Subject: Standby power for hospitals and pumping stations

We fit emergency power at hospitals and waterworks along the coast. Buildings seldom have a plant room to spare, so we need a complete diesel standby generator in its own weatherproof, quiet enclosure, ready to stand outdoors on a concrete slab. We expect to order 100 a year.

It must deliver 800 kW at power factor 0.8, 480/277 V, 60 Hz, and take the load within 10 seconds of a mains failure. It may run for days, in air up to 40 °C, salt spray and gusts of 60 m/s. We want IP23, and no more than 85 dB(A) at 7 m under full load.

It goes out by road and is craned off in one lift. Please stay within 7.2 m long, 2.45 m wide and 3.1 m high as delivered, and 10 t without oil and coolant.

Our cables come up through the slab, up to four for each phase and for the neutral. Their two-hole lugs have 14.3 mm holes 44.45 mm apart. Fuel comes from our own tank by 3/4 NPT pipe, and we can bring a 240 V, 16 A supply to keep the set ready. Filters, batteries and controls must be reachable from the ground without taking the enclosure apart.

The works cost should stay near 190,000 dollars. We would rather pay for a good engine than for tooling that 100 sets a year never earn back.

We assume you work as most generator builders do: machine, winding, paint and fabrication shops of your own, an assembly hall with a crane, and the usual outside suppliers for mouldings, forgings, castings, extrusions, rubber and complete engines.

Regards,
Purchasing, standby power

**Design reasoning**

## What the outage asks for

800 kW at 0.8 is 1,000 kVA, or 1,000,000 / (√3 × 480) = 1,203 A; the set is rated at 1,204 A. Four poles at 1,800 rpm give 60 Hz. I buy a complete 900 kW V12 with standard SAE 0 and SAE 18 faces: 800 kW of load, 30 kW for the fan and an estimated 42 kW of alternator loss make 872 kW. Shaft torque is 900,000 / 188.5 = 4,775 N m.

Three outside loads size the structure:

- **Crane:** 10 t on two of four lugs, up to 52 kN on one, as the centre of mass is not midway.
- **Gust:** 0.5 × 1.2 × 60² = 2.2 kPa on the walls.
- **Lorry braking:** taken as 0.8 g.

## One row, with the tall things kept low

Radiator, engine and alternator stand in line on one skid. The breaker cabinet stands on one side of the alternator, the controls on the other.

| Question | Chosen | Rejected | Why it loses |
|---|---|---|---|
| Fan position | belt driven, 430 above the crank | on the crank | A 1,520 fan on an axis 760 high reaches the ground, through a 210 skid; at 1,800 rpm its tips run at 143 m/s, not 83 |
| Silencer | under the roof | on the roof | 2,700 + 660 with lagging = 3,360 high; the limit is 3,100 |
| Hot air | up, through a lined plenum | straight out of the end | Saves 1,190 of length, but points the fan noise at people |
| Enclosure skin | aluminium, 2.28 | steel, 2.28 | 56 m² would weigh about 660 kg more, and about 1,200 louvre slots would have cut edges to rust in salt air |
| Alternator | one bearing, steel discs to the flywheel | two bearings and a coupling | Another bearing, its bracket and an alignment to pay for |

## Twenty-three cubic metres of air a second

Cooling takes 1,272 m³/min and combustion 88, together 22.7 m³/s. Recesses over the six doors, slots in doors and posts, and a hood at the rear give about 3.4 m² of free inlet, so air enters at 6.7 m/s. Baffles behind the door slots and 25 mm foam hold back rain and sound.

The fan runs at 1,800 × 227/393 = 1,040 rpm on the pulleys' datum diameters. Its spindle sits on a slotted plate that rises 30 to tension the belt and drops 36 to take a new one. The shroud follows by up to 20, so 10 of the 20 tip clearance remains at full take-up. The fan guard has 19 mm slots and stands just over 120 off the blades. Ribs stiffen it against a push; the longest reach their yield at about 1 kN.

Four M16 bolts clamp the spindle's plate through hardened washers 30 across. Washers of 45 would meet the spindle's shoulder after about 17 of the 30 rise; these clear it by 1.5 at the top, and the spindle is welded from behind, so no bead fills that gap. At 120 N m each bolt pulls about 37 kN on the 213 mm² that its washer covers beside the slot: 174 MPa, where the plate yields at 235. Together they grip with 4 × 37 × 0.1 = 15 kN, against about 5 kN from belt and weight.

## 1,200 amps from a moving machine to the slab

The set floats on eight spring isolators, so bowed braids join the alternator to the fixed bars. Bars of 50.8 × 12.7 carry 1,204 / 645 = 1.9 A/mm². They stand 70 apart at the 1,250 A breaker, then spread to pads 115 apart, where two lugs fit side by side on each face. The cable entry plate is aluminium, so single cores don't heat it.

A permanent magnet generator feeds the regulator. Excitation therefore survives a short circuit on the output long enough for the breaker to trip.

## A hot pipe in an aluminium house

Exhaust arrives at 473 °C. Two 214.5 bore tubes through each silencer baffle give 0.072 m², matching the 0.071 m² pipe. The rear hanger is fixed and the front one slides on bushes. At about 5 mm a metre, the line grows 16 mm where it leaves the house, so it slides through a steel plate there. A bellows isolates the engine.

## A skid to lift and walls to face the gust

Folded 210 × 100 × 6.35 channels carry four lugs. Above each eye 29.5 mm of 15.88 plate remains: 52,000 / (2 × 29.5 × 15.88) = 56 MPa in shear.

The skid has no fork pockets. Pockets at 1,340 and 2,315 from the radiator end of the house would leave the centre of mass, near 2,450, behind both, and a forked set would tip. So the rails keep their webs, but for four 35 holes in the far one for the oil, coolant and fuel couplings. 10 t spread between the lugs bends each rail by 49,050 × 4,105 / 8 = 25.2 kN m; over a section modulus of 155,500 mm³ that is 162 MPa. The 22 anchor hole in the lower flange at 2,550 leaves about 133,000 mm³ for 24.9 kN m: 187 MPa, just over half the yield of S355. Five cross tubes tie the rails, right under the radiator and the isolators.

A slotted post takes 1,662 of wall over a 2,326 span. Its two 76.2 × 50.8 × 3.175 tubes see 3.66 × 2,326² / 8 / 32,060 = 77 MPa. The plain posts, closed to boxes by channels 80 deep, see about 40 MPa.

## Processes that pay at 100 a year

Programmed cutting and folding need no special dies. Core laminations are the exception: a 500 mm core holds about 1,000 sheets, so stamping pays.

| Pieces | Material | Process and what it asks |
|---|---|---|
| Rails, cross tubes, lugs | S355 | laser and fold, or saw; welded, then coated as one |
| Cleats, mounting pads, trays | S235 | laser, fold, tap |
| Panels, doors, posts | aluminium 5052-H32 | turret for most slot fields, laser for the rest; corner reliefs at folds |
| Roof bows, cabinets, belt guards, shroud | S235, mostly 2.28 and 3.04 | laser and fold |
| Adaptor, end bracket, fan pulley | cast iron GJL-300 | sand cast with draft, then turned |
| Rotor fan | aluminium A356 | sand cast, turned, balanced |
| Shaft | steel C45 | turned, seats ground |
| Cores | M400-50A | stamped and stacked |
| Bars | copper ETP | sawn, or plasma cut where they widen; tinned |
| Silencer | S235 | rolled shell, laser-cut discs, heat-resisting paint |
| Linings, core gaskets | foam, EPDM | cut from sheet |

Engine, radiator cores, fan, breaker, batteries, charger, isolators, bellows, hinges and latches are bought.

## Building from the skid up

1. Weld and coat the skid; set the isolators.
2. Lower on the engine, then the alternator; bolt the discs through the adaptor's windows.
3. Fit fan drive, radiator, guards, cabinets, bars and wiring.
4. Raise posts, baffles and headers.
5. Bolt the silencer under the two roof bows on trestles and lower them together on to the posts; then slide in the bellows.
6. Hang the doors; fit tail pipe, plenum, hood and roof.
7. Fill, and test under load.

## Check against the brief

| Target | Verdict |
|---|---|
| 800 kW, 480/277 V, 60 Hz | to be tested; sized above, but the 28 kW to spare rests on an estimated loss, and the engine's maker must confirm 900 kW at 40 °C |
| Load within 10 s | to be tested; heater and charger keep the set ready |
| 40 °C, salt spray, days of running | to be tested |
| 85 dB(A) at 7 m | to be tested |
| IP23 | open: the recesses over the doors and the house's slots, 14, 25 and 36 wide, pass the 12.5 test sphere. They need mesh, and the airflow working out again, unless the buyer agrees to count IP23 at the alternator's screens and the cabinets inside; rain to be tested |
| 60 m/s gust | to be tested; posts calculated, doors and latches not, which must be done before release |
| 7.2 × 2.45 × 3.1 m | met: 6.47 long over screw heads, 2.20 over lugs, 2.79 with the rain flap shut |
| One lift by crane | to be tested; lug eyes and rails calculated |
| 10 t dry | met: the pieces add up to an estimated 8,660 kg, to be weighed; the specified 8,000 kg is too low and must be corrected |
| Cables, fuel, 240 V | met: four lugs a pole on 14.3 holes 44.45 apart, 3/4 NPT couplings; heater 3,000 / 240 = 12.5 A and charger 1.5 A draw 14 of the 16 A |
| Service from the ground | met for the items named: six doors, openings 1,078 × 1,848 between the stops, swinging 180° |
| 100 a year | not shown: the processes suit it, but the shop hours a set takes have to be worked out |
| 190,000 dollars | not costed, so parts and labour have to be priced; served by a bought engine, folded sheet, a mild steel silencer and few dedicated tools |

Weak spots I accept or must still settle:

- The finished set must be craned, never forked. The 52 kN on a lug counts on upright slings, so the lift needs a spreader frame as long and as wide as the lugs stand apart. With 10 t between the lugs the rails alone would sag about 13, and slings of unequal length twist the skid by an amount that isn't worked out. A trial lift before release has to show both, and that the doors still open freely afterwards.
- In the last 2 mm of the fan spindle's drop its shoulder meets the lower two washers, so the lower two bolts come out while a belt is changed.
- Coolant is filled through plugged holes in the roof, which needs steps. Later top-ups go into the recovery bottles, which are within reach from the ground.
- When running, the open rain flap reaches about 3.12 m.

design.py (build123d, millimetres) builds the pieces and their assembly, and ends with product, the parts list, where each made piece names the folder of its shop programs. Its other words: bodies: what moves as one, the first standing still; joins: how the copies of a body hold; joints: a tree, each at 0 in the pose drawn; after: joints that move first; holds_by: the pair that keeps a setting, or hand, or load; flexible: thin and springy; stops: copies that meet at the end of a range; couples: gears, screws, belts and cables; order: each copy with the way it comes from, and how far; show: about six seconds of the product at work; stands: false if it is held, hung or bolted down; mounted: what a wall, door or bench holds; yearly: how many are made in a year; spec: the ratings, loads, sizes and flows of such a product; drives: what moves each axis; harnesses: wires and cables with their ends, holds and runs, cut to length; tolerances: datums, sizes and fits that matter, by piece. Part 1 of 10:

FILE: design.py
"""Enclosed diesel standby generator, 800 kW, 480 V, 60 Hz.

x runs from the radiator end of the house to the hood. Pieces are drawn in one of three frames:
wall pieces have the outer face on y = 0, +y inward and z from the floor;
engine and alternator pieces have x along the crank, from the face of the flywheel housing;
the others stand on their own middle or seat.
"""
import math

from build123d import *


def bolt_circle(x, diameter, count, start=None):
    """Points round the x axis, astride the centre lines unless a start angle is given."""
    start = 180 / count if start is None else start
    return [Vector(x, diameter / 2, 0).rotate(Axis.X, start + 360 * k / count) for k in range(count)]


# ---- Stock and common holes
SKIN = 2.28  # aluminium panels, steel guards and cabinets
SHEET = 3.04
STRAP = 4.76
PLATE = 6.35
CLEAT = 7.94  # holds one diameter of an M8 thread
WEB = 9.53
PAD = 12.7
SLAB = 15.88
FOAM = 25
BEND_RADIUS = {SKIN: 3.2, SHEET: 3.2, STRAP: 5, PLATE: 8, CLEAT: 12, PAD: 22}  # inside, as air bending leaves it
SKIN_BEND = BEND_RADIUS[SKIN] + SKIN
RELIEF, CORNER_GAP = 1.5, 0.5  # a relief reaches past its bend; flanges stop short of each other at a corner
CLEAR = {4: 4.5, 5: 5.5, 6: 6.6, 8: 9, 10: 11, 12: 13.5, 16: 17.5, 20: 22}
PITCH = {4: 0.7, 5: 0.8, 6: 1, 8: 1.25, 10: 1.5, 12: 1.75, 16: 2, 20: 2.5, 22: 1.5, 25: 1.5}
CLINCH_HOLE = 10.5  # self-clinching nut M8
WASHER_D, WASHER_T = 29, 3  # conical washer M12
PILOT_HOLE, TAPPING_CLEAR = 5, 7.5  # tapping screw 6.3
PRESS, BEARING_PRESS, SPIGOT_PLAY = 0.08, 0.02, 0.1  # on a diameter
DRAFT, RIB_DRAFT = 2, 1.2  # degrees, on what stays as cast
NEAR, FAR = SIDES = (-1, 1)
X, Y, Z = Vector(1, 0, 0), Vector(0, 1, 0), Vector(0, 0, 1)
WAY = {"X": X, "Y": Y, "Z": Z}
CUT = Mode.SUBTRACT

# ---- House
LENGTH, WIDTH, HEIGHT = 4720, 2080, 2700
HALF = WIDTH / 2
SKID_H = 210
CORNER_W, VENT_POST_W, PLAIN_POST_W, OPENING = 250, 534, 302, 1128
VENT_POST_X = CORNER_W + OPENING + VENT_POST_W / 2
PLAIN_POST_X = LENGTH - CORNER_W - OPENING - PLAIN_POST_W / 2
DOOR_X = (CORNER_W + OPENING / 2, VENT_POST_X + (VENT_POST_W + OPENING) / 2, LENGTH - CORNER_W - OPENING / 2)
PLENUM_L, HOOD_L = 1190, 545
SLOT, SLOT_PITCH = (98, 14), (111, 25.4)
DOOR_FIELD, POST_FIELD, HOOD_FIELD = (6, 13), (3, 12), (2, 72)  # columns and rows of slots
GUARD_SLOT, SHORT_SLOT = (98, 8), (80, 8)  # keep a finger out

# ---- Skid
RAIL_W, RAIL_BEND = 100, 12
RAIL_GAP = WIDTH - 2 * RAIL_W
GUSSET_X = (455, 692, 972, 1567, 2133, 2757, 3400, 4014)
LUG_X = (290, 4395)
LUG_Z, LUG_R, LUG_EYE = 145, 58, 57
ANCHOR_X, EXTENSION_ANCHOR_X, ANCHOR_Y, ANCHOR_D = (120, 1150, 2550, 3250, 4600), (-200, 200), 45, 22
TUBE, TUBE_TOP = (152.4, 101.6), SKID_H - PAD
END_FLANGE = 60
RADIATOR_X = 235
MOUNT_X = (GUSSET_X[3], *GUSSET_X[5:])  # engine front and rear, alternator front and rear
MOUNT_Y = 480
TUBE_HOLE_X, TUBE_HOLE_Y = 45, (690, 840)
ISOLATOR_H, ISOLATOR_BASE, ISOLATOR_SOLE = 120, 8, (250, 140)
ISOLATOR_BOLTS = [(s * 100, 0, ISOLATOR_BASE) for s in SIDES]
RADIATOR_FOOT_Y, RADIATOR_FOOT_X = 912, 108
PORTS = [(x, RAIL_W - PLATE, 140) for x in (1720, 1820, 1920, 2020)]  # oil, coolant, fuel back and fuel in, far rail
HOSE_TAIL, TAIL_BORE, NIPPLE_L, COUPLING_L = 16, 12, 30, 50
FOOT_Z, END_FOOT_Z = 250, 270
END_SCREW_Y = (-762, -254, 254, 762)
CORNER_FEET = [(s * 70, 0, FOOT_Z) for s in SIDES]
VENT_POST_FEET = [(s * (VENT_POST_W / 2 - 28), 0, FOOT_Z) for s in SIDES]
PLAIN_POST_FEET = [(s * (PLAIN_POST_W / 2 - 25), 0, FOOT_Z) for s in SIDES]
PLENUM_SCREW_X = (-418, 0, 418)
PLENUM_FEET = [(x, 0, FOOT_Z) for x in PLENUM_SCREW_X]
END_FEET = [(y, 0, END_FOOT_Z) for y in END_SCREW_Y]
SPLICE_Y, SPLICE_Z = 45, (40, 170)
SPLICE_BOLTS = [(s * (HALF - SPLICE_Y), PLATE, z) for s in SIDES for z in SPLICE_Z]
TIE_BOLTS = [(0, RAIL_W - PLATE, z) for z in (50, 160)]
FLOOR_SCREWS = [(x, 74, SKID_H + SKIN) for x in (-300, 300)]
POST_D, STOP_W = 50, 25  # depth of a post and width of its door stop
CABLE_TRAY, TIE_SLOT, TIE_SPAN = (70, 22), (20, 6), 22  # a cable tie passes two slots, TIE_SPAN apart
TRAY_TIES = [150 * k for k in range(-6, 7)]
FRONT_TRAY, CROSS_TRAY, SIDE_TRAY = Pos(1150, 0, 150), Pos(3200, 0, 150), Pos(2440, 900, TUBE_TOP) * Rot(0, 0, -90)
EARTH_PAD_X, EARTH_PAD_Z, EARTH_PAD_L, NEMA_PITCH = 3700, 120, 160, 44.45  # inside the far rail
EARTH_PAD_SCREWS = [(-55, SLAB, s * 14) for s in SIDES]

# ---- Engine: 60 degree V12, bore 150, stroke 160
FACE_X, CRANK_Z = 2900, 760
RPM = 1800
FOOT_DROP = CRANK_Z - SKID_H - ISOLATOR_H
FEET_X = [x - FACE_X for x in MOUNT_X]
BLOCK_X, BLOCK_HALF, BLOCK_LOW = (-1700, -290), 300, -200
NOSE_X = -1780  # front face of the gear case
BANK_ANGLE, BANK_HALF, DECK, HEAD_TOP = 30, 140, 560, 700
ENGINE_MID, CYLINDER_PITCH = -1000, 220
CYLINDER_X = [ENGINE_MID + (k - 2.5) * CYLINDER_PITCH for k in range(6)]
JOURNAL = 130
TURBO_X, TURBO_Z, COMPRESSOR_Y = -120, 580, 509
EXHAUST_LOG, LOG_D = (-BANK_HALF - 60, 640), 100  # across and along a bank
CLEANER_Y, CLEANER_D, CLEANER_L, CLEANER_NECK, CLEANER_PLEATS = 590, 380, 340, 152, 36
OUTLET_X, OUTLET_Z, RISER_X = -1440, 900, -1290  # coolant outlets
INLET_X = -1830  # coolant inlets
TURBO_STAND, EXHAUST_Z, EXHAUST_FLANGE = TURBO_Z - 160, TURBO_Z + 190, 440
EXHAUST_BOLTS = [Vector(395 / 2, 0, 0).rotate(Axis.Z, 22.5 + 45 * k) for k in range(8)]
ENGINE_PAD_Y, LEG_W, LEG_RIB_X, FOOT_TOE = 370, 200, 82, MOUNT_Y + 75
LEG_BOLTS = [(x, ENGINE_PAD_Y, z) for x in (-42, 42) for z in (-110, -10)]
PUMP_L, PUMP_OUT, PUMP_Z, PLUNGER_PITCH, PLUNGER_Y, INJECTION_LINE = 460, 430, (70, 230), 70, 380, 8
CRANKCASE_DOOR, CRANKCASE_DOOR_Z, BLOCK_RIB = 150, -90, (16, 7)
OIL_COOLER, OIL_COOLER_D, OIL_COOLER_L = Vector(-690, 395, -90), 140, 290
BREATHER, OIL_FILLER, DIPSTICK = Vector(-350, 365, 60), Vector(-1198, -BLOCK_HALF, -110), Vector(-1160, -BLOCK_HALF, -160)
SHIELD_T, SHIELD_R, SHIELD_Y, SHIELD_TOP = 2, 160, (175, 305), 725
OIL_FILTER_X, FUEL_FILTER_X, FILTER_Y = (-1075, -925), -780, 400
STARTER = Vector(BLOCK_X[1], -420, -80)
STARTER_BOLTS = bolt_circle(0, 196, 3, 50)
STARTER_NOSE, STARTER_NOSE_D, STARTER_NOSE_L = Vector(0, 86, 18), 52, 118  # geared off its motor's axis; the pinion waits in front of the ring gear
STARTER_PLUS, STARTER_MINUS, STARTER_SWITCH = (-240, 0, 105), (-370, 0, 0), (-150, 0, 145)
BLOCK_EARTH = Vector(-605, -BLOCK_HALF - 25, 60)  # a boss with M8 for the bond of battery minus
OIL_DRAIN, FUEL_PORTS = (PORTS[0][0] - FACE_X, 320, -440), [(x, 500, 22) for x in (-860, FUEL_FILTER_X)]
HEATER_PORTS = [(-1190, BLOCK_HALF + NIPPLE_L, -150), (-1400, BLOCK_HALF + NIPPLE_L, 200)]  # cold water out, warm water in
LOOM_RAIL_X, LOOM_RAIL_Y, LOOM_RAIL_Z, LOOM_RAIL_D = (-1730, -20), 320, -300, 12
GOVERNOR_SOCKET, PICKUP_SOCKET = (-1490, -322, -30), (-152, -140, -360)
SAE_BORE, SAE_OUTSIDE, SAE_BOLTS = 647.7, 711, bolt_circle(0, 679.5, 16)  # SAE 0 housing
DISC_RECESS, DISC_FLOOR = 571.5, -15.7  # SAE 18 flywheel
DISC_BOLTS = bolt_circle(DISC_FLOOR, 542.9, 6)

# ---- Alternator: four poles, 1000 kVA, one bearing
POLES, LINE_VOLTS, LINE_AMPS, HERTZ = 4, 480, 1204, 60
FIELD_AMPS, EXCITER_AMPS, EXCITER_VOLTS, PILOT_AMPS, PILOT_VOLTS = 75, 6, 28, 3, 70  # hot, at rated load; the pilot exciter's spare voltage forces three times the line current
CORE_X = (480, 980)
STATOR_BORE, STATOR_D, AIR_GAP = 500, 740, 3
BARREL_X, BARREL_D, BARREL_BORE, BARREL_RECESS, BARREL_LEAD_IN = (340, 1330), 820, 798, 12, 2
LEAD_WINDOW = [(x, y, 10) for x, y in ((1020, -150), (1150, -150), (1150, 150), (1020, 150))]
HAND_HOLE_X, HAND_HOLE_Z, HAND_COVER_ARC, HAND_COVER_SCREWS = (1115, 1245), (0, 200), (-6, 35), (-3, 32)  # beside the diodes; its cover in degrees above the level
STATOR_SLOTS, STATOR_SLOT = 72, (46, 11)  # deep, wide; two turns a coil, four paths
SLOT_MOUTH, TOOTH_TIP = 3.5, 4  # half-closed slots: the wire is fed in through the mouth, and the tips hold it down
END_WINDING, END_WINDING_R = 130, 335
POLE_W, SHOE_W, SHOE_UNDER, COIL_FOOT, COIL_W = 170, 280, 190, 137, 48
COIL_STEP, YOKE_R = 12, 174  # the coils step back and the yoke is flat where a wedge's bolt passes
WEDGE_R, WEDGE_L, WEDGE_BOLT_X, WEDGE_THREAD = (200, 228), 420, (-150, 0, 150), 36
WEDGES = [Pos(sum(CORE_X) / 2, 0, 0) * Rot(360 * (k + 0.5) / POLES, 0, 0) for k in range(POLES)]
STATOR_LANDS, STATOR_PIN, STATOR_SHRINK = 8, (25, 50), 0.18  # the barrel goes over the punched lands at 120 C
STATOR_PINS = [Pos(sum(CORE_X) / 2, 0, 0) * Rot(s * 1.5 * 360 / STATOR_LANDS, 0, 0) * Pos(0, 0, BARREL_D / 2) for s in SIDES]
DAMPER_BAR, DAMPER_BAR_X, DAMPER_SHEET, DAMPER_PLAY = 9.525, (CORE_X[0] - 5, CORE_X[1] + 5), 1.52, 2.5
DAMPER_BARS = [Vector(0, 235, 0).rotate(Axis.X, 90 * pole + angle) for pole in range(POLES) for angle in (-24, -8, 8, 24)]
POLE_TURNS = [Rot(360 * k / POLES, 0, 0) for k in range(POLES)]
SUPPORT_BAR, SUPPORT_BAR_Y, END_SUPPORT = 28.575, 66, (53.975, 256, 9.525)  # two bars through each pole shoe carry a plate over each end turn
SUPPORT_BAR_X = (CORE_X[0] - 60, CORE_X[1] + 60)
SUPPORT_BAR_Z = SHOE_UNDER + END_SUPPORT[2] + SUPPORT_BAR / 2
SUPPORT_BARS = [turn * Pos(0, s * SUPPORT_BAR_Y, SUPPORT_BAR_Z) for turn in POLE_TURNS for s in SIDES]
WEIGHT_D, WEIGHT_T, WEIGHT_THREAD = 26, SHEET, 24  # the bars' tapped ends are the two balancing planes, with eight seats each
FRAME_RING, FRAME_RING_T = 900, 23
FRAME_BOLTS = bolt_circle(0, 866, 12)
FOOT_RIB_X, FRAME_EARTH = 55, (0, 440, -280)  # M8 in a foot rib
ADAPTOR_FLANGE, ADAPTOR_WALL, ADAPTOR_THROAT, ADAPTOR_MOUTH = 20, 14, 610, 776
SAE_SPIGOT, FRAME_SPIGOT = 6, 8  # long
OUTLET_WINDOW_X, OUTLET_WINDOW_W, OUTLET_ANGLES = (130, 298), 268, (30, 150, 210, 330)  # they reach 90 to the engine side of the fan; the top stays closed against drips
BRACKET_T, BRACKET_WEB, BRACKET_RIM, BRACKET_BOSS = 25, 17, 384, 130  # thick, and radii
EXCITER_RING, EXCITER_REGISTER, EXCITER_PLAY = (199, 234), 5, 0.4
ROTOR_FAN_D, ROTOR_FAN_X, ROTOR_FAN_HUB, ROTOR_FAN_BLADES = 730, (220, 229), 188, 13
FAN_SHRINK = 0.18  # aluminium on steel: still tight at 120 C
ROTOR_FAN_W, BAFFLE_GAP, BAFFLE_EYE, BAFFLE_FACE = 75, 4, 510, 716  # the poles pass through the air baffle's eye
BAFFLE_X, BAFFLE_SKIRT_X, BAFFLE_PLAY, BAFFLE_BEND = ROTOR_FAN_X[1] + ROTOR_FAN_W + BAFFLE_GAP, (372, 408), 0.4, 12
AIR_BAFFLE_SCREWS = [(p, Vector(0, p.Y, p.Z).normalized()) for p in bolt_circle(392, BARREL_D, 3, 90)]
SCREEN_ANGLES, SCREEN_ARC, SCREEN_PITCH, SCREEN_SLOTS = (8, 172), 178, 1.8, 21  # degrees, and slots over a window
WINDOWS, INLET_RADII, INLET_SPOKE, INLET_SCREEN, INLET_RINGS = 6, (250, 370), 64, (470, 800), range(256, 370, 12)
HUB_SEAT, FAN_SEAT, COLLAR, CORE_SEAT, RECTIFIER_SEAT, EXCITER_SEAT, PILOT_SEAT = 125, 140, 165, 150, 120, 110, 60
HUB_END, COLLAR_X, RECTIFIER_X, SHAFT_END = 150, 330, 1110, 1480
LINK_SEAT, LINK_SEAT_X = 140, 1000  # the pole links are taped down on it
DISCS, DISC_T = 4, 1.52
HUB_FACE = DISC_FLOOR + DISCS * DISC_T
HUB_BOLTS, HUB_PILOT, HUB_FLANGE, HUB_BACK, HUB_BODY = bolt_circle(0, 250, 8), 170, 296, 25, 196
LONG_KEY, SHORT_KEY = (32, 18, 125), (28, 16, 56)  # DIN 6885: wide, high, long
CORE_KEY = (*LONG_KEY[:2], CORE_X[1] - CORE_X[0] - 10)  # fills the core's keyway, for balance
EXCITER_X, EXCITER_D, EXCITER_GAP, EXCITER_OUTSIDE, EXCITER_POLES = (1235, 1305), 300, 1.5, 450, 8
EXCITER_SLOTS, EXCITER_SLOT, EXCITER_OVERHANG = 24, (32, 12), 23
EXCITER_BOLTS = bolt_circle(EXCITER_X[0], 420, 4)
KEYS = {"hub": (75, HUB_SEAT, LONG_KEY), "fan": (240, FAN_SEAT, SHORT_KEY), "core": (sum(CORE_X) / 2, CORE_SEAT, CORE_KEY), "exciter": (sum(EXCITER_X) / 2, EXCITER_SEAT, SHORT_KEY)}
MAIN_BEARING, BEARING_X, BEARING_FLOAT = (90, 190, 43), 1355, 2  # 6318
CIRCLIP_X, CIRCLIP, CIRCLIP_GROOVE = BEARING_X + MAIN_BEARING[2], (3, 8.2), (3.15, 86.5)  # DIN 471: thick and broad; wide and across
O_RING, O_RING_GROOVE, O_RING_X, SLIDING_FIT = 3.55, (4.8, 2.9), BEARING_X + MAIN_BEARING[2] / 2, 0.04  # cord; wide, deep. It stops the outer ring creeping and lets it slide
BOSS_END, CAP_T, CAP_D, CAP_BORE, CAP_RECESS = 1410, 12, 252, 91, (150, 3)
CAP_BOLTS = bolt_circle(BOSS_END, 226, 4)
INLET_SCREWS = bolt_circle(BARREL_X[1] + BRACKET_T, 778, 6, 0)
SHAFT_THREAD, BRACKET_THREAD, SCREEN_THREAD = 28, 23, 16  # deep
CARRIER_D, CARRIER_T, CARRIER_HUB = 262, 12, (160, 38)
CARRIER_MID = RECTIFIER_X + CARRIER_HUB[1] / 2
DIODE_R, DIODE_HOLES, DIODE_H, DIODE_PITCH = 103, 80, 30, 23
DIODE_AC, DIODE_PLUS, DIODE_MINUS = [(DIODE_H, DIODE_PITCH * k, 0) for k in (-1, 0, 1)]
PLUS_RING, MINUS_RING, VARISTOR_STRAP = (76, 90), (117, 131), 0.8  # radii, and thickness
PILOT_D = 192
BOX_X, BOX_HALF, BOX_TOP = (620, 1170), 300, 680
TERMINAL_RAIL_X = (BOX_X[0] + SHEET / 2, BOX_X[1] - SHEET / 2)
LID_SCREWS = [(x, s * (BOX_HALF - 22), BOX_TOP + SHEET) for s in SIDES for x in (680, 1110)]

# ---- Fan drive and radiator
FAN_RISE, FAN_D, FAN_BLADES, TIP_GAP = 430, 1520, 28, 20
DAMPER_X = -1850  # front face of the crank's damper
CRANK_PULLEY, FAN_PULLEY, CHARGER_PULLEY = 234, 400, 107
TAKE_UP, LET_DOWN, CHARGER_TAKE_UP = 30, 36, 12  # a pulley moves out to tension its belt; the fan's comes down to take a new one
SHROUD_SHIFT = 20  # shroud, ring and guard follow the fan in slots
GROOVE_PITCH, GROOVE_W, GROOVE_D, GROOVE_ANGLE, BELT_RIB = 19, 16.4, 17.5, 38, 13  # SPB, ISO 4183: 14 wide at the datum, 3.5 above it and 14 below
FAN_BELT_X, FAN_BELT_RIBS, CHARGER_BELT_X = -1930, 4, -1868
PULLEY_RIM, CRANK_PULLEY_CUP, CRANK_PULLEY_WEB, CRANK_NOSE = 90, 168, 20, 80
CRANK_PULLEY_BOLTS = bolt_circle(DAMPER_X, 120, 6)
SPINDLE_BOLTS, SPINDLE_PLATE, SPINDLE_SPIGOT, SPINDLE_THREAD = bolt_circle(NOSE_X, 150, 4), (190, 166), (60, 12), 30
SLOT_WASHER = (17, 30, 4)  # EN 14399-6, hardened: bore, across, thick; clears the spindle's shoulder at full take-up
JACK_L, JACK_LUG, JACK_EAR = 90, (TAKE_UP + 1, TAKE_UP + 21), (-145, 50)
JACK_SCREW = Vector(NOSE_X - 12, -125, -JACK_L)  # lifts the spindle's plate by its ear to tension the belt
FAN_BEARING, FAN_BEARING_X, SPINDLE_SHOULDER, RETAINER_T = (70, 150, 35), (-2070, -1915), 82.55, 9.53  # 6314
FAN_BEARING_FIT, SPINDLE_FIT, FAN_END_FLOAT = 0.03, 0.02, 0.5  # the outer rings turn and are tight, N7; the inner ones slide, g6, between shoulder and retainer
FAN_FACE, FAN_PILOT, FAN_FLANGE, FAN_HUB, FAN_WEB = -2100, 170, (244, 20), 180, 16
FAN_HUB_X = (FAN_FACE - 8, FAN_BEARING_X[1] + FAN_BEARING[2] + 4)
FAN_BOLTS, FAN_PLATE = bolt_circle(FAN_FACE, 214, 6), 16
CHARGER_AT = Vector(0, 427, 100)
CHARGER_BOLTS = [(NOSE_X, 293, z) for z in (30, 170)]
CHARGER_STUDS = [CHARGER_AT + (-1640, 0, z) for z in (40, -40)]  # plus and minus
GEAR_CASE_Z = (-260, 690)
BELT_GUARD_Y, BELT_GUARD_Z, BELT_GUARD_ROWS = 260, (GEAR_CASE_Z[0] - SKIN, GEAR_CASE_Z[1] + SKIN), 32
BELT_GUARD_LIP, BELT_GUARD_LAP = 25, 28
BELT_WINDOW_X, BELT_WINDOW_Z = CHARGER_BELT_X - 20, (-40, 200)  # where the charging belt leaves the guard
BELT_COVER_BACK, BELT_COVER_Y, CHARGER_D = NOSE_X - 8, CHARGER_AT.Y + CHARGER_TAKE_UP + 102, 170
BELT_GUARD_SCREWS = [(NOSE_X, s * 290, z) for s in SIDES for z in (-180, 330)]
BELT_GUARD_LAP_SCREWS = {side: [(NOSE_X + BELT_GUARD_LAP / 2, side * 80, z) for z in GEAR_CASE_Z] for side in SIDES}
CORE_H, CORE_W, CORE_DEPTH, CORE_SEAL, SEAL_FREE, SEAL_D, SEAL_WEB = 1600, 420, 200, 9, 12, 82, 8
CORE_TUBES, CORE_TUBE_PITCH = 15, 28
CORE_Y, NOZZLE_Y, NOZZLE_D = 215, 110, 60  # from the middle of a tank, and of a core
TANK, TANK_L = (254, 152.4), 860
TANK_Z = (CORE_H + TANK[1]) / 2
TANK_NOZZLE_Y, NOZZLE_HOLE, FILLER_HOLE = [a * CORE_Y + b * NOZZLE_Y for a in SIDES for b in SIDES], NOZZLE_D + 0.5, 25
PIPE_D, PIPE_WALL, PIPE_Y = 88.9, 3, (TANK_L + PLATE) / 2
STUB_END, HOSE_L, HOSE_BORE, HOSE_D, HOSE_CLIP_X, PIPE_GAP = 200, 130, 88.5, 102, 40, 6
UPPER_PIPE_L = FACE_X + OUTLET_X - RADIATOR_X - STUB_END - 2 * PIPE_GAP
SUCTION_L = FACE_X + INLET_X - RADIATOR_X - STUB_END + HOSE_L - PIPE_GAP
PIPE_DROP, PIPE_SLANT, PIPE_BEND, PIPE_TAIL = FAN_RISE + TANK_Z - OUTLET_Z, 60, 2 * PIPE_D, 230
BEAD_W, BEAD_H, CLIP_SEAT = 12, 1.2, 42  # each hose end has a bead, and its clip sits behind it; turned, not rolled
RADIATOR_HALF, RADIATOR_SIDE, RADIATOR_FLANGE = TANK_L + PLATE / 2 + PAD, 350, 64
TANK_BOLTS = [(s * 142, 0, 0) for s in SIDES]
SHROUD_X, RING_END = 405, 657  # from the middle of the radiator; the guard stands over 120 off the blades, as ISO 13857 asks of slots to 20
RING_D = FAN_D + 2 * TIP_GAP
SHROUD_SCREW_Y, SHROUD_SCREW_Z = 35, (-690, -230, 230, 690)
RING_FLANGE, GUARD_X, GUARD_EYE = RING_D + 70, (RING_END + CLEAT, RING_END + CLEAT + SHEET), 300
GUARD_RINGS, GUARD_GAP, GUARD_SPOKES = [297.5 + 22.5 * k for k in range(22)], 19, (12, 10)  # spokes in a half, and their width
GUARD_RIB_W, GUARD_RIBS = 38.1, {"long": (285, 1490), "short": (530, 1200)}  # from the middle, and long
GUARD_SCREWS = bolt_circle(GUARD_X[1], RING_D + 40, 8)
BELT_GUARD_X = RADIATOR_X + GUARD_X[1] + 7 - FACE_X
BELT_GUARD_SEAM_SCREWS = [(BELT_GUARD_X + 45, -SKIN, z + s * 16) for s, z in zip(SIDES, GEAR_CASE_Z)]
RECOVERY_TANK, RECOVERY_NIPPLE, CRADLE_H = (240, 180, 350), -85, 60  # 13.5 litres; the jacket's 50/50 glycol swells by 10 to 12
RECOVERY_Y, RECOVERY_Z = 778, -790  # its floor, from the middle of the radiator
NECK_H, NECK_BRIDGE, COCK_X = 460, (0, 40, 180), 160  # the caps stand just under the roof's fill holes, the cocks in front of the bottom tanks
OVERFLOW_NIPPLE, LEVEL_SOCKET, COCK_NIPPLE = (0, 55, NECK_H - 12), (0, -47, 18), (COCK_X + 50, 0, 16)
SHROUD_TIES = [(SHROUD_X - 95, y) for y in (100, 560, 680, 790)]
OVERFLOW_TIES = [(828, z) for z in (260, -260)]  # in the shroud's face, beside the fan ring
STAY_LUG, STAY_W = 90, 64
STAY_TIES, STAY_HOSE_TIE = (*range(160, 1421, 140), 1700), 1550
STAY_FOOT, STAY_HEAD = Vector(900, 0, 150), Vector(RADIATOR_X + (RADIATOR_SIDE + STAY_LUG) / 2, 0, 2040)
STAY = STAY_HEAD - STAY_FOOT
STAY_BOLTS = [(0, SHEET, z) for z in (0, STAY.length)]

# ---- Bars, cabinets and batteries
CABINET_X, CABINET_Y, CABINET_W, CABINET_D = sum(MOUNT_X[2:]) / 2, 890, 634, 260
BREAKER_BOX_Z, CONTROL_BOX_Z = (SKID_H, 1520), (1200, 1750)
CABINET_VENT_Z, CABINET_VENT_ROWS = (330, 1410), 6  # in both sides: air for the bars, and arc gas away from the operator
CABINET_FOOT_Y = [CABINET_Y - y for y in TUBE_HOLE_Y]
TUBE_SPAN = (MOUNT_X[3] - MOUNT_X[2]) / 2
BAR_W, BAR_T, POLE_PITCH, NEUTRAL = 50.8, 12.7, 70, 175
BAR_X = [CABINET_X + x for x in (-POLE_PITCH, 0, POLE_PITCH, NEUTRAL)]
BAR_TOP, BAR_FACE = 1320, 102.3  # top of the level bars; front of the upright ones, behind the cover
INSULATOR_H = 40
RAIL_Y, RAIL_Z = (-200, 190), BAR_TOP - CRANK_Z - BAR_T - INSULATOR_H
LEAD_X, LEAD_Y, LEAD_PALM, TRANSFORMER_Y = 1070, (-120, -60, 0, 60), 40, (10, 70, 130)
BRAID_Y, BRAID_T, BRAID_BOW = (245, 675), 12, 55  # the bow gives 25 of slack; the set moves 6 either way on its springs
BOOT_X, BOOT_Z, BOOT = (BAR_X[0] + BAR_X[3]) / 2, BAR_TOP + 28, (370, 110)
BOOT_SCREWS = [(a * 204, 0, b * 74) for a in SIDES for b in SIDES]
BREAKER_Z, BREAKER_H, BREAKER_BACK = 1010, 327, BAR_FACE + BAR_T + INSULATOR_H
BREAKER_TERMINALS = [(k * POLE_PITCH, BAR_FACE + BAR_T, BREAKER_Z + s * 198) for s in SIDES for k in (-1, 0, 1)]
BREAKER_SCREWS = [(a * 120, BREAKER_BACK - 10, BREAKER_Z + b * 100) for a in SIDES for b in SIDES]
HANDLE_PIVOT, HANDLE_THROW = (0, 40, BREAKER_Z), 30
BAR_END, SUPPORT_Z, NEMA_HOLE = 590, (740, 1260), 25.4 * 9 / 16
LUG_PAD, LUG_PAD_PITCH = (88.9, 80), 115  # two lugs side by side on each face: four cables a pole
PAD_SPREAD, NEUTRAL_SPREAD = LUG_PAD_PITCH - POLE_PITCH, NEUTRAL - 2 * LUG_PAD_PITCH
NEUTRAL_LINK = (-NEUTRAL, BAR_FACE, 800)  # M8 for the link from neutral to earth
NEMA_HOLES = [(x, BAR_FACE, BAR_END + 16 + NEMA_PITCH * k) for x in (-NEMA_PITCH / 2, NEMA_PITCH / 2) for k in range(2)]  # NEMA four-hole pad
BAR_SUPPORTS = [(CABINET_X - x, BREAKER_BACK, z) for z in SUPPORT_Z for x in BAR_X]
CABLE_ENTRY_Y, CABLE_ENTRY, GLAND_PLATE = 110, (440, 165), (490, 195)
GLAND_PLATE_SCREWS = [(a * 233, CABLE_ENTRY_Y + b * 70, SKIN + STRAP) for a in SIDES for b in SIDES]
EARTH_SCREWS = [(s * 180, CABINET_D - SKIN - BAR_T, 400) for s in SIDES]
EARTH_WAYS = [(60 * k, *EARTH_SCREWS[0][1:]) for k in range(-2, 3)]
BOND_GROMMET = (EARTH_WAYS[0][0], 232, SKIN / 2)  # in the cabinet's floor
PANEL_Y, DIN_Z, DIN_L = 240, 1350, 480  # face of the mounting plate
DIN_SCREWS = [(s * 228, PANEL_Y - 1, DIN_Z) for s in SIDES]
MINIATURE, MINIATURE_X = (35.6, 88, 44, 68), [-195 + 36 * k for k in range(3)]  # wide, high, shoulder, nose; heater, charger, 24 V
RELAY, RELAY_X = (27, 78, 28, 62), [-70 + 30 * k for k in range(3)]  # crank, fuel, alarm
STRIP, STRIP_X, STRIP_WAYS = (149, 56, 30, 40), 120, 24
BATTERY_CHARGER = Pos(-135, PANEL_Y, 1580)
BATTERY_CHARGER_SCREWS = [(a * 100, -3, b * 50) for a in SIDES for b in SIDES]
CONTROLLER, CONTROLLER_BOARD = Pos(125, PANEL_Y, 1580) * Rot(90, 0, 0), (200, 150)
REGULATOR, REGULATOR_BOARD = Pos(1080, SHEET - BOX_HALF, 590) * Rot(-90, 0, 180), (150, 100)
SPACER_H, BOARD_T, BOARD_CORNER = 12, 1.6, 3
CONTROLLER_PLUGS = {  # name, nets, edge, and the place of pin 1 along it; at 480 V every other way stays empty
    "J1": ("supply", ("+24V", "GND"), "bottom", -50),
    "J2": ("engine", ("CANH", "CANL", "PICKUP", "GND", "LEVEL", "GND"), "bottom", -34),
    "J3": ("display", ("VBAT", "GND", "CANH", "CANL"), "top", -30),
    "J4": ("mode switch", ("AUTO", "MANUAL", "GND"), "top", 38),
    "J5": ("relays", ("VBAT", "CRANK_COIL", "FUEL_COIL", "ALARM_COIL", "ARMED"), "bottom", -82),
    "J6": ("breaker", ("VBAT", "TRIP", "CLOSED", "GND"), "bottom", 18),
    "J7": ("currents", ("CT_U", "GND", "CT_V", "GND", "CT_W", "GND"), "bottom", 50),
    "J8": ("voltages", ("U", None, "V", None, "W", None, "N"), "right", -8),
    "J9": ("remote start", ("REMOTE", "GND"), "bottom", 2),
}
REGULATOR_PLUGS = {
    "J1": ("pilot exciter", ("PILOT1", None, "PILOT2", None, "PILOT3"), "bottom", -58),
    "J2": ("exciter field", ("FIELD_PLUS", None, "FIELD_MINUS"), "bottom", -14),
    "J3": ("sensing", ("U", None, "V", None, "W"), "bottom", 34),
}
CABINET_LIP, COVER_GAP, COVER_SEAL = 38, 8, (12, 10)  # the control cover is a door; its seal is wide and, when free, high
COVER_FACE = -COVER_GAP - SKIN
COVER_HINGE, COVER_OPEN = Pos(CABINET_W / 2 + 5, -COVER_GAP / 2, sum(CONTROL_BOX_Z) / 2), 90
LEAF, LEAF_KNUCKLES, LEAF_PIN = (27, 2, 500), 5, 4  # continuous hinge: from the pin, thick, long
COVER_LATCH, COVER_LATCH_D = (CABINET_LIP + 26 - CABINET_W / 2, COVER_FACE, sum(CONTROL_BOX_Z) / 2), 24
COVER_EARTH = (235, -COVER_GAP, 1560)
DISPLAY_AT, DISPLAY_CUTOUT = (-70, COVER_FACE, 1580), (220, 160)
STOP_AT, KEY_AT = (180, COVER_FACE, 1620), (180, COVER_FACE, 1520)
GLAND_HOLE = 25.3
BOX_GLAND, BREAKER_GLAND = (950, -BOX_HALF, 400), (230, CABINET_D, 560)
GROMMET, GROMMET_HOLE = (BOX_X[1], -250, 440), 16
SENSING_FUSES, FUSE_BLOCK, FUSE_SCREWS = Pos(BAR_X[1] - FACE_X, SHEET - BOX_HALF, 440), (54, 45, 70), [(s * 36, 4, 0) for s in SIDES]
PLATE_EARTH, TRUNK_Z, TRUNK_TIES, RISER_TIES, BRACKET_TIE = (-235, PANEL_Y, 1470), 1450, (-95, -25, 25), [(222, z) for z in (1295, 1450)], (180, 780)
PLATE_BOND, BOX_EARTH = (246, PANEL_Y, 1284), (1050, SHEET - BOX_HALF, 390)  # M5 at both ends of the alternator loom's protective conductor
CONTROL_GLANDS = [(80 * k, 150, CONTROL_BOX_Z[0]) for k in range(-2, 3)]
STAND_TIE_Y, STAND_TIE_Z = (-45, 45), (400, 650, 900)
TIE_BAR, TIE_BAR_Y, TIE_BAR_Z = (STRAP, 50), 140, 1080  # takes the cables' weight off the glands
BATTERY, BATTERY_PITCH = (527, 283, 230), 550  # group 8D
BATTERY_STOP, BATTERY_PLAY = (22.225, 240), 0.6
BATTERY_PAD, PAD_SQUEEZE, PAD_CORNER = (46, 250, 6), 1, 5
POST_AT, POSTS, POST_H, POST_TAPER = (220, 80), {"plus": 19.5, "minus": 17.9}, 17, 9
CLAMP_STUD, CLAMP_TAP, TERMINAL_FUSE = (0, 35, 14), (0, -32, 14), 22  # for the starter cable, and for small leads
BATTERY_X = [s * BATTERY_PITCH / 2 for s in SIDES]
TRAY = Pos(sum(MOUNT_X[:2]) / 2, -755, SKID_H)
TRAY_BOLTS = [(s * ((MOUNT_X[1] - MOUNT_X[0]) / 2 + TUBE_HOLE_X), 755 - y, SHEET) for s in SIDES for y in TUBE_HOLE_Y]
STRAP_SCREWS = [(0, s * 163, 2 * SHEET) for s in SIDES]
HEATER_BOLTS = [(s * TUBE_HOLE_X, s * 75, 6) for s in SIDES]
HEATER_INLET, HEATER_OUTLET, HEATER_ENTRY = (85, 0, 150), (0, 0, 440), (70, 0, 55)

# ---- Exhaust
SILENCER_X, SILENCER_D, SILENCER_Z = (1300, 3400), 610, 2275
SILENCER_BORE, SILENCER_BAFFLE_X = SILENCER_D - 2 * SKIN, (1850, 2380, 3100)
TRANSFER_D, TRANSFER_L, TRANSFER_Y, BAFFLE_TURN = 219.1, 300, 150, 45
TAIL_Z, TAIL_D, TAIL_WALL, STACK_X = 2400, 304.8, 2, -595
TAIL_JOINT_X, STACK_TOP = 1180, 2775
SILENCER_STUB_L, TAIL_L, STACK_L = 200, TAIL_JOINT_X - 10 - STACK_X - TAIL_D, STACK_TOP - TAIL_Z - TAIL_D
WEEP_R, WEEP_HOLE = 272, 20  # condensate runs through the baffles to a cock in the front head
LAGGING, CEMENT, LAGGING_BAND_X, TAIL_LAGGING_X = 25, 0.2, (1780, 3100), (30, 1110)
SHELL_CEMENT, BLANKET_HEM = 1.2, 18
BELLOWS_L, BELLOWS_FLANGE, BELLOWS_FOLDS, FOLD_PITCH = 380, 16, 16, 20  # takes 15 sideways; the engine's rocking and the silencer's growth ask 9
EXHAUST_GASKET, SILENCER_FLANGE_T = (378, 2), 17.5  # the gasket lies inside the bolts: across, and thick as pressed
HANGER_Y, BUSH_Y, HANGER_Z = (-110, 110), (-55, 55), 2650
HANGER_SLIDE, HANGER_BUSH, BUSH_PLAY, THIMBLE_PLAY = 12, (19.05, 3, 30), 1, 4  # hot, the line grows 5 a metre away from the rear hanger; the bush is across, wall, long
FLAP_PIVOT, FLAP_OPEN = (185, 0, 2), 80

# ---- Walls and roof
UNDER_LID = 6  # a wall ends below the bend of its roof or lid
WALL_TOP, ROOF_LIP, ROOF_SCREW_Z = HEIGHT - UNDER_LID, 40, 2678
DOOR_HEAD, LINTEL_TOP, HEADER_Z = 2113, 2153, 2350
RECESS_D = 200
BAFFLE_TOP = 2480
CORNER_RETURN = 85
JAMB_SCREW_Y = 25
BAFFLE_SCREW_Z, HEADER_SCREW_Z = (2211, 2440), (2530, 2640)
POST_VENT_Z = [461 + 460 * k for k in range(4)]
BOW_W, BOW_D, BOW_END = 110, 80, 100
POST_STIFFENER_Z = (FOOT_Z + 22, HEIGHT - SKIN - BOW_END)
POST_TUBE, POST_TUBE_X, POST_CHANNEL = (50.8, 76.2, 3.175), 224, (200, 80)  # wide, deep, wall
BOW_SCREWS = [(0, 0, z) for z in (2614, 2645)]
POST_ROOF_SCREWS = [(s * 68, -SKIN, ROOF_SCREW_Z) for s in SIDES]
HEADER_ROOF_SCREWS = [(s * 322, -SKIN, ROOF_SCREW_Z) for s in SIDES]
CORNER_ROOF_SCREWS = [(CORNER_W / 2, -SKIN, ROOF_SCREW_Z)]
BEAM_SCREW_Y = HALF - 68
BEAM_SCREWS = [(s * BEAM_SCREW_Y, 0, 2580) for s in SIDES]  # the roof's screw is the second at each end
GABLE_ROOF_SCREWS = [(s * BEAM_SCREW_Y, -SKIN, ROOF_SCREW_Z) for s in SIDES]
ROOF_SEAMS = (0, VENT_POST_X, PLAIN_POST_X, LENGTH)
HANGER_X = (VENT_POST_X + BOW_W / 2 + HANGER_SLIDE, PLAIN_POST_X + BOW_W / 2)
ROOF_TOP_X, ROOF_TOP_Y = 32, (-700, 0, 700)  # screws beside each seam and end
SILL_TOP = 330
ROOF_RIB = (170, 110, 65, 2016)  # hat section under the middle of each pan: brim, crown, deep, long
ROOF_LINING, FILL_LINING_X = (550, 1930), (70, 720)  # the lining keeps 60 from the silencer's hangers
FILL_HOLE, FILL_HOLES = 152, [(RADIATOR_X, s * PIPE_Y, HEIGHT) for s in SIDES]  # over the radiator's caps
THIMBLE = 440  # plate that carries the tail pipe on the bulkhead
THIMBLE_SCREWS = [(a * 195, SKIN - SHEET, TAIL_Z + b * 150) for a in SIDES for b in SIDES]

# ---- Doors
DOOR_W, DOOR_Z, DOOR_D = OPENING - 8, (215, 2109), 42
DOOR_LIP, GASKET = 18, (3.5, 21.5, 8)  # the pan's edges turn in; the gasket's edges from the opening, and its height
END_LIP_L, LIP_NOTCH = DOOR_W - 150, 6  # the upper and lower lip leave room for the brake's punch
DOOR_MID = sum(DOOR_Z) / 2
HINGE_Z = [DOOR_MID + k * 731 for k in (-1, 0, 1)]
HINGE_OUT, KNUCKLE_D, KNUCKLE_H, HINGE_PIN, HINGE_SEAT = 18, 22, 28, 8, 3.5
BUTT_HOLES = [(22, -36), (27, 0), (22, 36)]  # from the pin: toward the post, up
STRAP_HOLES = [(-50, -16), (-50, 16), (-100, 0)]
LATCH_X, LATCH_Z, LATCH_D = OPENING / 2 - 55, (HINGE_Z[0], HINGE_Z[2]), 22
LATCH_FLATS, LATCH_CUTOUT = 19.9, (22.5, 20.3)  # the quarter-turn standard: 22.5 with four flats, 20.1 apart once coated
CAM_T, CAM_RAMP, HINGE_BACKING = 4, 3, 9.525
POST_STRIP, DOOR_STRIP, STRIP_L = (28, 38.1), (-76, 76.2), HINGE_Z[2] - HINGE_Z[0] + 100  # middle from the pin, and width
DOOR_VENT_Z = (439, 1101)
VENT_SCREWS = [(s * 380, 0, 30) for s in SIDES]
BOND_SCREWS = [(456, 0, 1078), (517, 0, 1061)]
VENT_BAFFLE, STIFFENER = (800, 700, 90, 380), (100, 46, 32, 890)  # hat sections: brim, crown, deep, long
STIFFENER_Z, DOOR_FOAM_Z = (770, 1400), (475, 1085, 1760)

# ---- Hood and plenum
HOOD_TOP, HOOD_LIP, HOOD_SCREW_Z, HOOD_SEAM = 2660, 36, 2642, 1608
HOOD_LOW = (320, 514)  # lower edge at the house and at the end wall
HOOD_SLOPE = math.degrees(math.atan2(HOOD_LOW[1] - HOOD_LOW[0], HOOD_L))
HOOD_UNDERSIDE = Pos(0, 0, HOOD_LOW[0]) * Rot(0, -HOOD_SLOPE, 0)
HOOD_VENT, HOOD_VENT_PITCH = (167, 1545), (109, 25.2)
HOOD_SIDE_SCREWS = [(20, 0, 757 + 524 * k) for k in range(4)]
HOOD_LID_SCREWS = [(x, -SKIN, HOOD_SCREW_Z) for x in (80, 468)]
HOOD_SCREEN_SCREWS = [(x, 0, 20) for x in (103, 492)]  # along the slope
HOOD_FOOT_Z = 534
HOOD_INLET, HOOD_INLET_FIELD, HOOD_INLET_SLOT, HOOD_INLET_PITCH = (276, 0), (2, 60), (225, 25), (240, 32)
HOOD_LINING_X, PLENUM_LINING_Z = 390, 1500
GRILLE_FIELD, GRILLE_SLOT, GRILLE_PITCH, GRILLE_BLANK = (6, 49), (185, 36), (191, 41.5), 200
BEARER_D, BEARER_X, STACK_HOLE = 50, 230, TAIL_D + 64  # the bearers stand clear of the elbow
GRILLE_BEARER_X = (*[s * x for s in SIDES for x in (BEARER_X, 2 * GRILLE_PITCH[0])], PLENUM_L / 2 - 12)  # the last carries the edge at the house
PLENUM_TOP, PLENUM_SCREW_Z = 2655, 2637
PLENUM_SEAM = 1430
PLENUM_TOP_SCREWS = [(x, -SKIN, PLENUM_SCREW_Z) for x in PLENUM_SCREW_X]
EDGE_W, EDGE_D = 55, 38  # a side wall turns the corner by EDGE_W, then in by EDGE_D
EDGE_SCREW_D = 22
DUCT_SCREWS = [(SKIN, 32, 560 + 630 * k) for k in range(4)]  # hood or plenum to a corner post
HOOD_EDGE_Z, PLENUM_EDGE_Z = ((700, 1450), (1770, 2500)), ((420, 1250), (1610, 2480))  # lower and upper panel


# ======================================================================== Features

def spot(axis, u, v, w):
    """A point w along an axis, and u, v on the other two in the order x, y, z."""
    return Vector(*{"X": (w, u, v), "Y": (u, w, v), "Z": (u, v, w)}[axis])


def handed(points, hand):
    return [(hand * x, y, z) for x, y, z in points]


def outline(corners):
    """A sketch through corners (u, v), or (u, v, radius) where rounded."""
    with BuildSketch() as shape:
        Polygon(*[c[:2] for c in corners], align=None)
        for u, v, *radius in corners:
            if radius:
                fillet(shape.vertices().sort_by_distance((u, v, 0))[0], radius[0])
    return shape.sketch


def folded(path, t, radius=None):
    """The section of bent sheet. The path runs along one face, with the metal on its left."""
    points = [Vector(*p) for p in path]
    runs = [(b - a).normalized() for a, b in zip(points, points[1:])]
    face, back = [], []
    for p, before, after in zip(points, [runs[0], *runs], [*runs, runs[-1]]):
        q = p + Z.cross(before + after) * (t / (1 + before.dot(after)))
        turn, r = before.cross(after).Z, radius or BEND_RADIUS[t]
        radii = ((), ()) if abs(turn) < 1e-6 else ((r + t,), (r,)) if turn > 0 else ((r,), (r + t,))
        face.append((p.X, p.Y, *radii[0]))
        back.append((q.X, q.Y, *radii[1]))
    return outline(face + back[::-1])


def slot_field(centres, columns, rows, size=SLOT, pitch=SLOT_PITCH):
    with BuildSketch() as slot:
        SlotOverall(*size)
    return Sketch([Pos(centre) * place * slot.face() for centre in centres for place in GridLocations(*pitch, columns, rows).local_locations])


def pierced(blank, slots):
    """The face of a blank with a field of slots in it."""
    return Face(blank.outer_wire(), [*blank.inner_wires(), *slots.wires()])


def prism(sketch, axis, start, end, mode=Mode.ADD, at=Location()):
    """A sketch extruded along an axis, from start to end."""
    plane = {"X": Plane.YZ.offset(start), "Y": Plane.XZ.offset(-start), "Z": Plane.XY.offset(start)}[axis]
    add([at * Solid.extrude(plane * face, WAY[axis] * (end - start)) for face in sketch.faces()], mode=mode)


def block(xs, ys, zs, mode=Mode.ADD, at=Location()):
    spans = [sorted(s) for s in (xs, ys, zs)]
    add(at * Solid.make_box(*[b - a for a, b in spans], Plane(origin=tuple(a for a, _ in spans))), mode=mode)


def bosses(points, way, diameter, length, mode=Mode.ADD):
    add([Solid.make_cylinder(diameter / 2, length, Plane(origin=Vector(p), z_dir=way)) for p in points], mode=mode)


def drill(points, way, diameter, reach=10):
    """Holes through all that lies within reach of each point."""
    bosses([Vector(p) - way * reach for p in points], way, diameter, 2 * reach, CUT)


def tapped_blind(points, way, diameter, depth):
    """Threads of that depth, with room for the tap's lead beneath them."""
    bosses(points, way, diameter, depth, CUT)
    bosses(points, way, tap_drill(diameter), depth + 3 * PITCH[diameter], CUT)


def tap_drill(diameter):
    return round(diameter - PITCH[diameter] + 0.001, 1)


def hose_tails(tips, out):
    bosses(tips, -out, HOSE_TAIL, NIPPLE_L + 1)
    bosses(tips, -out, TAIL_BORE, NIPPLE_L, CUT)


def sealed_socket(mouth, out, width):
    """The receptacle of a Deutsch DT plug of that width, with its row along x."""
    at = Plane(origin=mouth, x_dir=X, z_dir=out).location
    block(about(0, width + 6), about(0, 22), (-22, 0), at=at)
    block(about(0, width + 1), about(0, 17), (-14.5, 0), CUT, at)
    bosses([Vector(mouth) + X * 2 * s - out * 0.5 for s in SIDES], -out, 1.6, 15)


def turned(profile, mode=Mode.ADD, at=Location(), arc=360):
    """A profile of (x, radius) revolved about the x axis."""
    add(at * revolve(outline(profile), Axis.X, arc, mode=Mode.PRIVATE), mode=mode)

def ring(xs, inside, outside, mode=Mode.ADD, at=Location(), arc=360):
    turned([(xs[0], inside / 2), (xs[1], inside / 2), (xs[1], outside / 2), (xs[0], outside / 2)], mode, at, arc)


def rib(xs, radii, t, at=Location()):
    """A radial rib with draft and root fillets; it rises from xs[0] to xs[1], where it is t thick."""
    up, foot = math.copysign(1, xs[1] - xs[0]), t / 2 + abs(xs[1] - xs[0]) * math.tan(math.radians(RIB_DRAFT))
    half = [(xs[0] - up, foot + 4), (xs[0] - 0.2 * up, foot + 4), (xs[0] - 0.2 * up, foot, 3.5), (xs[1], t / 2)]
    prism(outline(half + [(x, -z, *radius) for x, z, *radius in half[::-1]]), "Y", *radii, at=at)


def pipe(path, diameter, bend, thickness=0):
    """A bar, or a tube of that wall, through the corners of a path."""
    with BuildLine() as line:
        FilletPolyline(*path, radius=bend)
    with BuildSketch(Plane(origin=path[0], z_dir=Vector(path[1]) - Vector(path[0]))) as section:
        Circle(diameter / 2)
        if thickness:
            Circle(diameter / 2 - thickness, mode=CUT)
    sweep(section.sketch, line.wire())


def flange(start, end, out, up, t, depth, lip=0):
    """An edge flange along the outer corner from start to end. A lip turns in, or out if negative."""
    start, end = Vector(start), Vector(end)
    top = depth - t if lip < 0 else depth
    path = [(-BEND_RADIUS[t] - t - 1, 0), (0, 0), (0, top)] + ([(-lip, top)] if lip else [])
    section = Plane(origin=start, x_dir=out, z_dir=out.cross(up)) * folded(path, t)
    extrude(section, amount=(end - start).length, dir=(end - start).normalized())


def tray(axis, at, sense, us, vs, t, sides=(0, 0), ends=(0, 0), lip=0):
    """A sheet with its outer face at 'at' and flanges toward sense; sides bound u and carry the lip, ends bound v."""
    bend = BEND_RADIUS[t] + t
    u0, u1 = us[0] + bend * bool(sides[0]), us[1] - bend * bool(sides[1])
    v0, v1 = vs[0] + bend * bool(ends[0]), vs[1] - bend * bool(ends[1])
    block(*zip(spot(axis, u0, v0, at), spot(axis, u1, v1, at + sense * t)))
    for s, u, v, side, end in zip(SIDES, us, vs, sides, ends):
        if side:
            flange(spot(axis, u, v0, at), spot(axis, u, v1, at), spot(axis, s, 0, 0), WAY[axis] * sense, t, side, lip)
        if end:
            flange(spot(axis, u0, v, at), spot(axis, u1, v, at), spot(axis, 0, s, 0), WAY[axis] * sense, t, end)
    for a, u, side in zip(SIDES, us, sides):  # above a square relief both flanges run on to close the corner
        for b, v, end in zip(SIDES, vs, ends):
            if side and end:
                root, tip = at + sense * (bend + RELIEF), t + CORNER_GAP
                block(*zip(spot(axis, u, v - b * bend, root), spot(axis, u - a * t, v - b * tip, at + sense * (side - (bend + RELIEF) * bool(lip)))))
                block(*zip(spot(axis, u - a * bend, v, root), spot(axis, u - a * tip, v - b * t, at + sense * end)))


def about(middle, size):
    return middle - size / 2, middle + size / 2


def plain_block(xs, ys, zs):
    with BuildPart() as piece:
        block(xs, ys, zs)
    return piece.part


def plain_ring(xs, inside, outside):
    with BuildPart() as piece:
        ring(xs, inside, outside)
    return piece.part


def mirrored(part, plane=Plane.YZ):
    with BuildPart() as other:
        add(part)
        mirror(about=plane, mode=Mode.REPLACE)
    return other.part


# ======================================================================== Standard parts

HEXAGON = {6: (10, 4, 5.2), 8: (13, 5.3, 6.8), 10: (16, 6.4, 8.4), 12: (18, 7.5, 10.8), 16: (24, 10, 14.8), 20: (30, 12.5, 18)}  # flats, head, nut


def hex_bolt(d, length):
    with BuildPart() as bolt:
        with BuildSketch():
            RegularPolygon(HEXAGON[d][0] / 2, 6, major_radius=False)
        extrude(amount=HEXAGON[d][1])
        bosses([(0, 0, 0)], -Z, d, length)
    return bolt.part


def hex_nut(d, flats, height):
    with BuildPart() as nut:
        with BuildSketch():
            RegularPolygon(flats / 2, 6, major_radius=False)
            Circle(d / 2, mode=CUT)
        extrude(amount=height)
    return nut.part


def button_screw(d, length):
    head, height, key = {4: (7.6, 2.2, 2.5), 5: (9.5, 2.75, 3), 6: (10.5, 3.3, 4), 8: (14, 4.4, 5)}[d]
    with BuildPart() as screw:
        with BuildSketch(Plane.XZ):
            with BuildLine():
                Polyline((0.35 * d, height), (0, height), (0, -length), (d / 2, -length), (d / 2, 0), (head / 2, 0), (head / 2, 0.15 * height))
                RadiusArc((0.35 * d, height), (head / 2, 0.15 * height), d)
            make_face()
        revolve(axis=Axis.Z)
        with BuildSketch(Plane.XY.offset(height)):
            RegularPolygon(key / 2, 6, major_radius=False)
        extrude(amount=-0.6 * height, mode=CUT)
    return screw.part


def make_bolt_m8x25():
    return hex_bolt(8, 25)


def make_bolt_m10x16():
    return hex_bolt(10, 16)


def make_bolt_m10x40():
    return hex_bolt(10, 40)


def make_bolt_m10x90():
    return hex_bolt(10, 90)


def make_bolt_m12x20():
    return hex_bolt(12, 20)


def make_bolt_m12x30():
    return hex_bolt(12, 30)


def make_bolt_m12x35():
    return hex_bolt(12, 35)


def make_bolt_m12x40():
    return hex_bolt(12, 40)


def make_bolt_m12x45():
    return hex_bolt(12, 45)


def make_bolt_m12x90():
    return hex_bolt(12, JACK_L)


def make_bolt_m16x30():
    return hex_bolt(16, 30)


def make_bolt_m16x35():
    return hex_bolt(16, 35)


def make_bolt_m16x50():
    return hex_bolt(16, 50)


def make_bolt_m20x40():
    return hex_bolt(20, 40)


def make_flange_bolt_m8x16():
    with BuildPart() as bolt:
        add(Pos(0, 0, 2) * hex_bolt(8, 18))
        bosses([(0, 0, 0)], Z, 18, 2)
    return bolt.part


def make_slot_washer():
    bore, across, t = SLOT_WASHER
    with BuildPart() as washer:
        bosses([(0, 0, 0)], Z, across, t)
        drill([(0, 0, 0)], Z, bore)
    return washer.part


def washer_bolt(length):
    """An M12 bolt with a captive conical washer, drawn pressed flat; it seats on z = 0."""
    with BuildPart() as bolt:
        add(Pos(0, 0, WASHER_T) * hex_bolt(12, length))
        bosses([(0, 0, 0)], Z, WASHER_D, WASHER_T)
    return bolt.part


def make_washer_bolt_m12x30():
    return washer_bolt(30)


def make_washer_bolt_m12x40():
    return washer_bolt(40)


def make_washer_bolt_m12x45():
    return washer_bolt(45)


def make_washer_bolt_m12x50():
    return washer_bolt(50)


def make_washer_bolt_m12x90():
    return washer_bolt(90)


def make_lock_nut_m12():
    return hex_nut(12, HEXAGON[12][0], 12)


def make_screw_m4x8():
    return button_screw(4, 8)


def make_screw_m4x10():
    return button_screw(4, 10)


def make_screw_m5x10():
    return button_screw(5, 10)


def make_screw_m6x16():
    return button_screw(6, 16)


def make_screw_m8x16():
    return button_screw(8, 16)
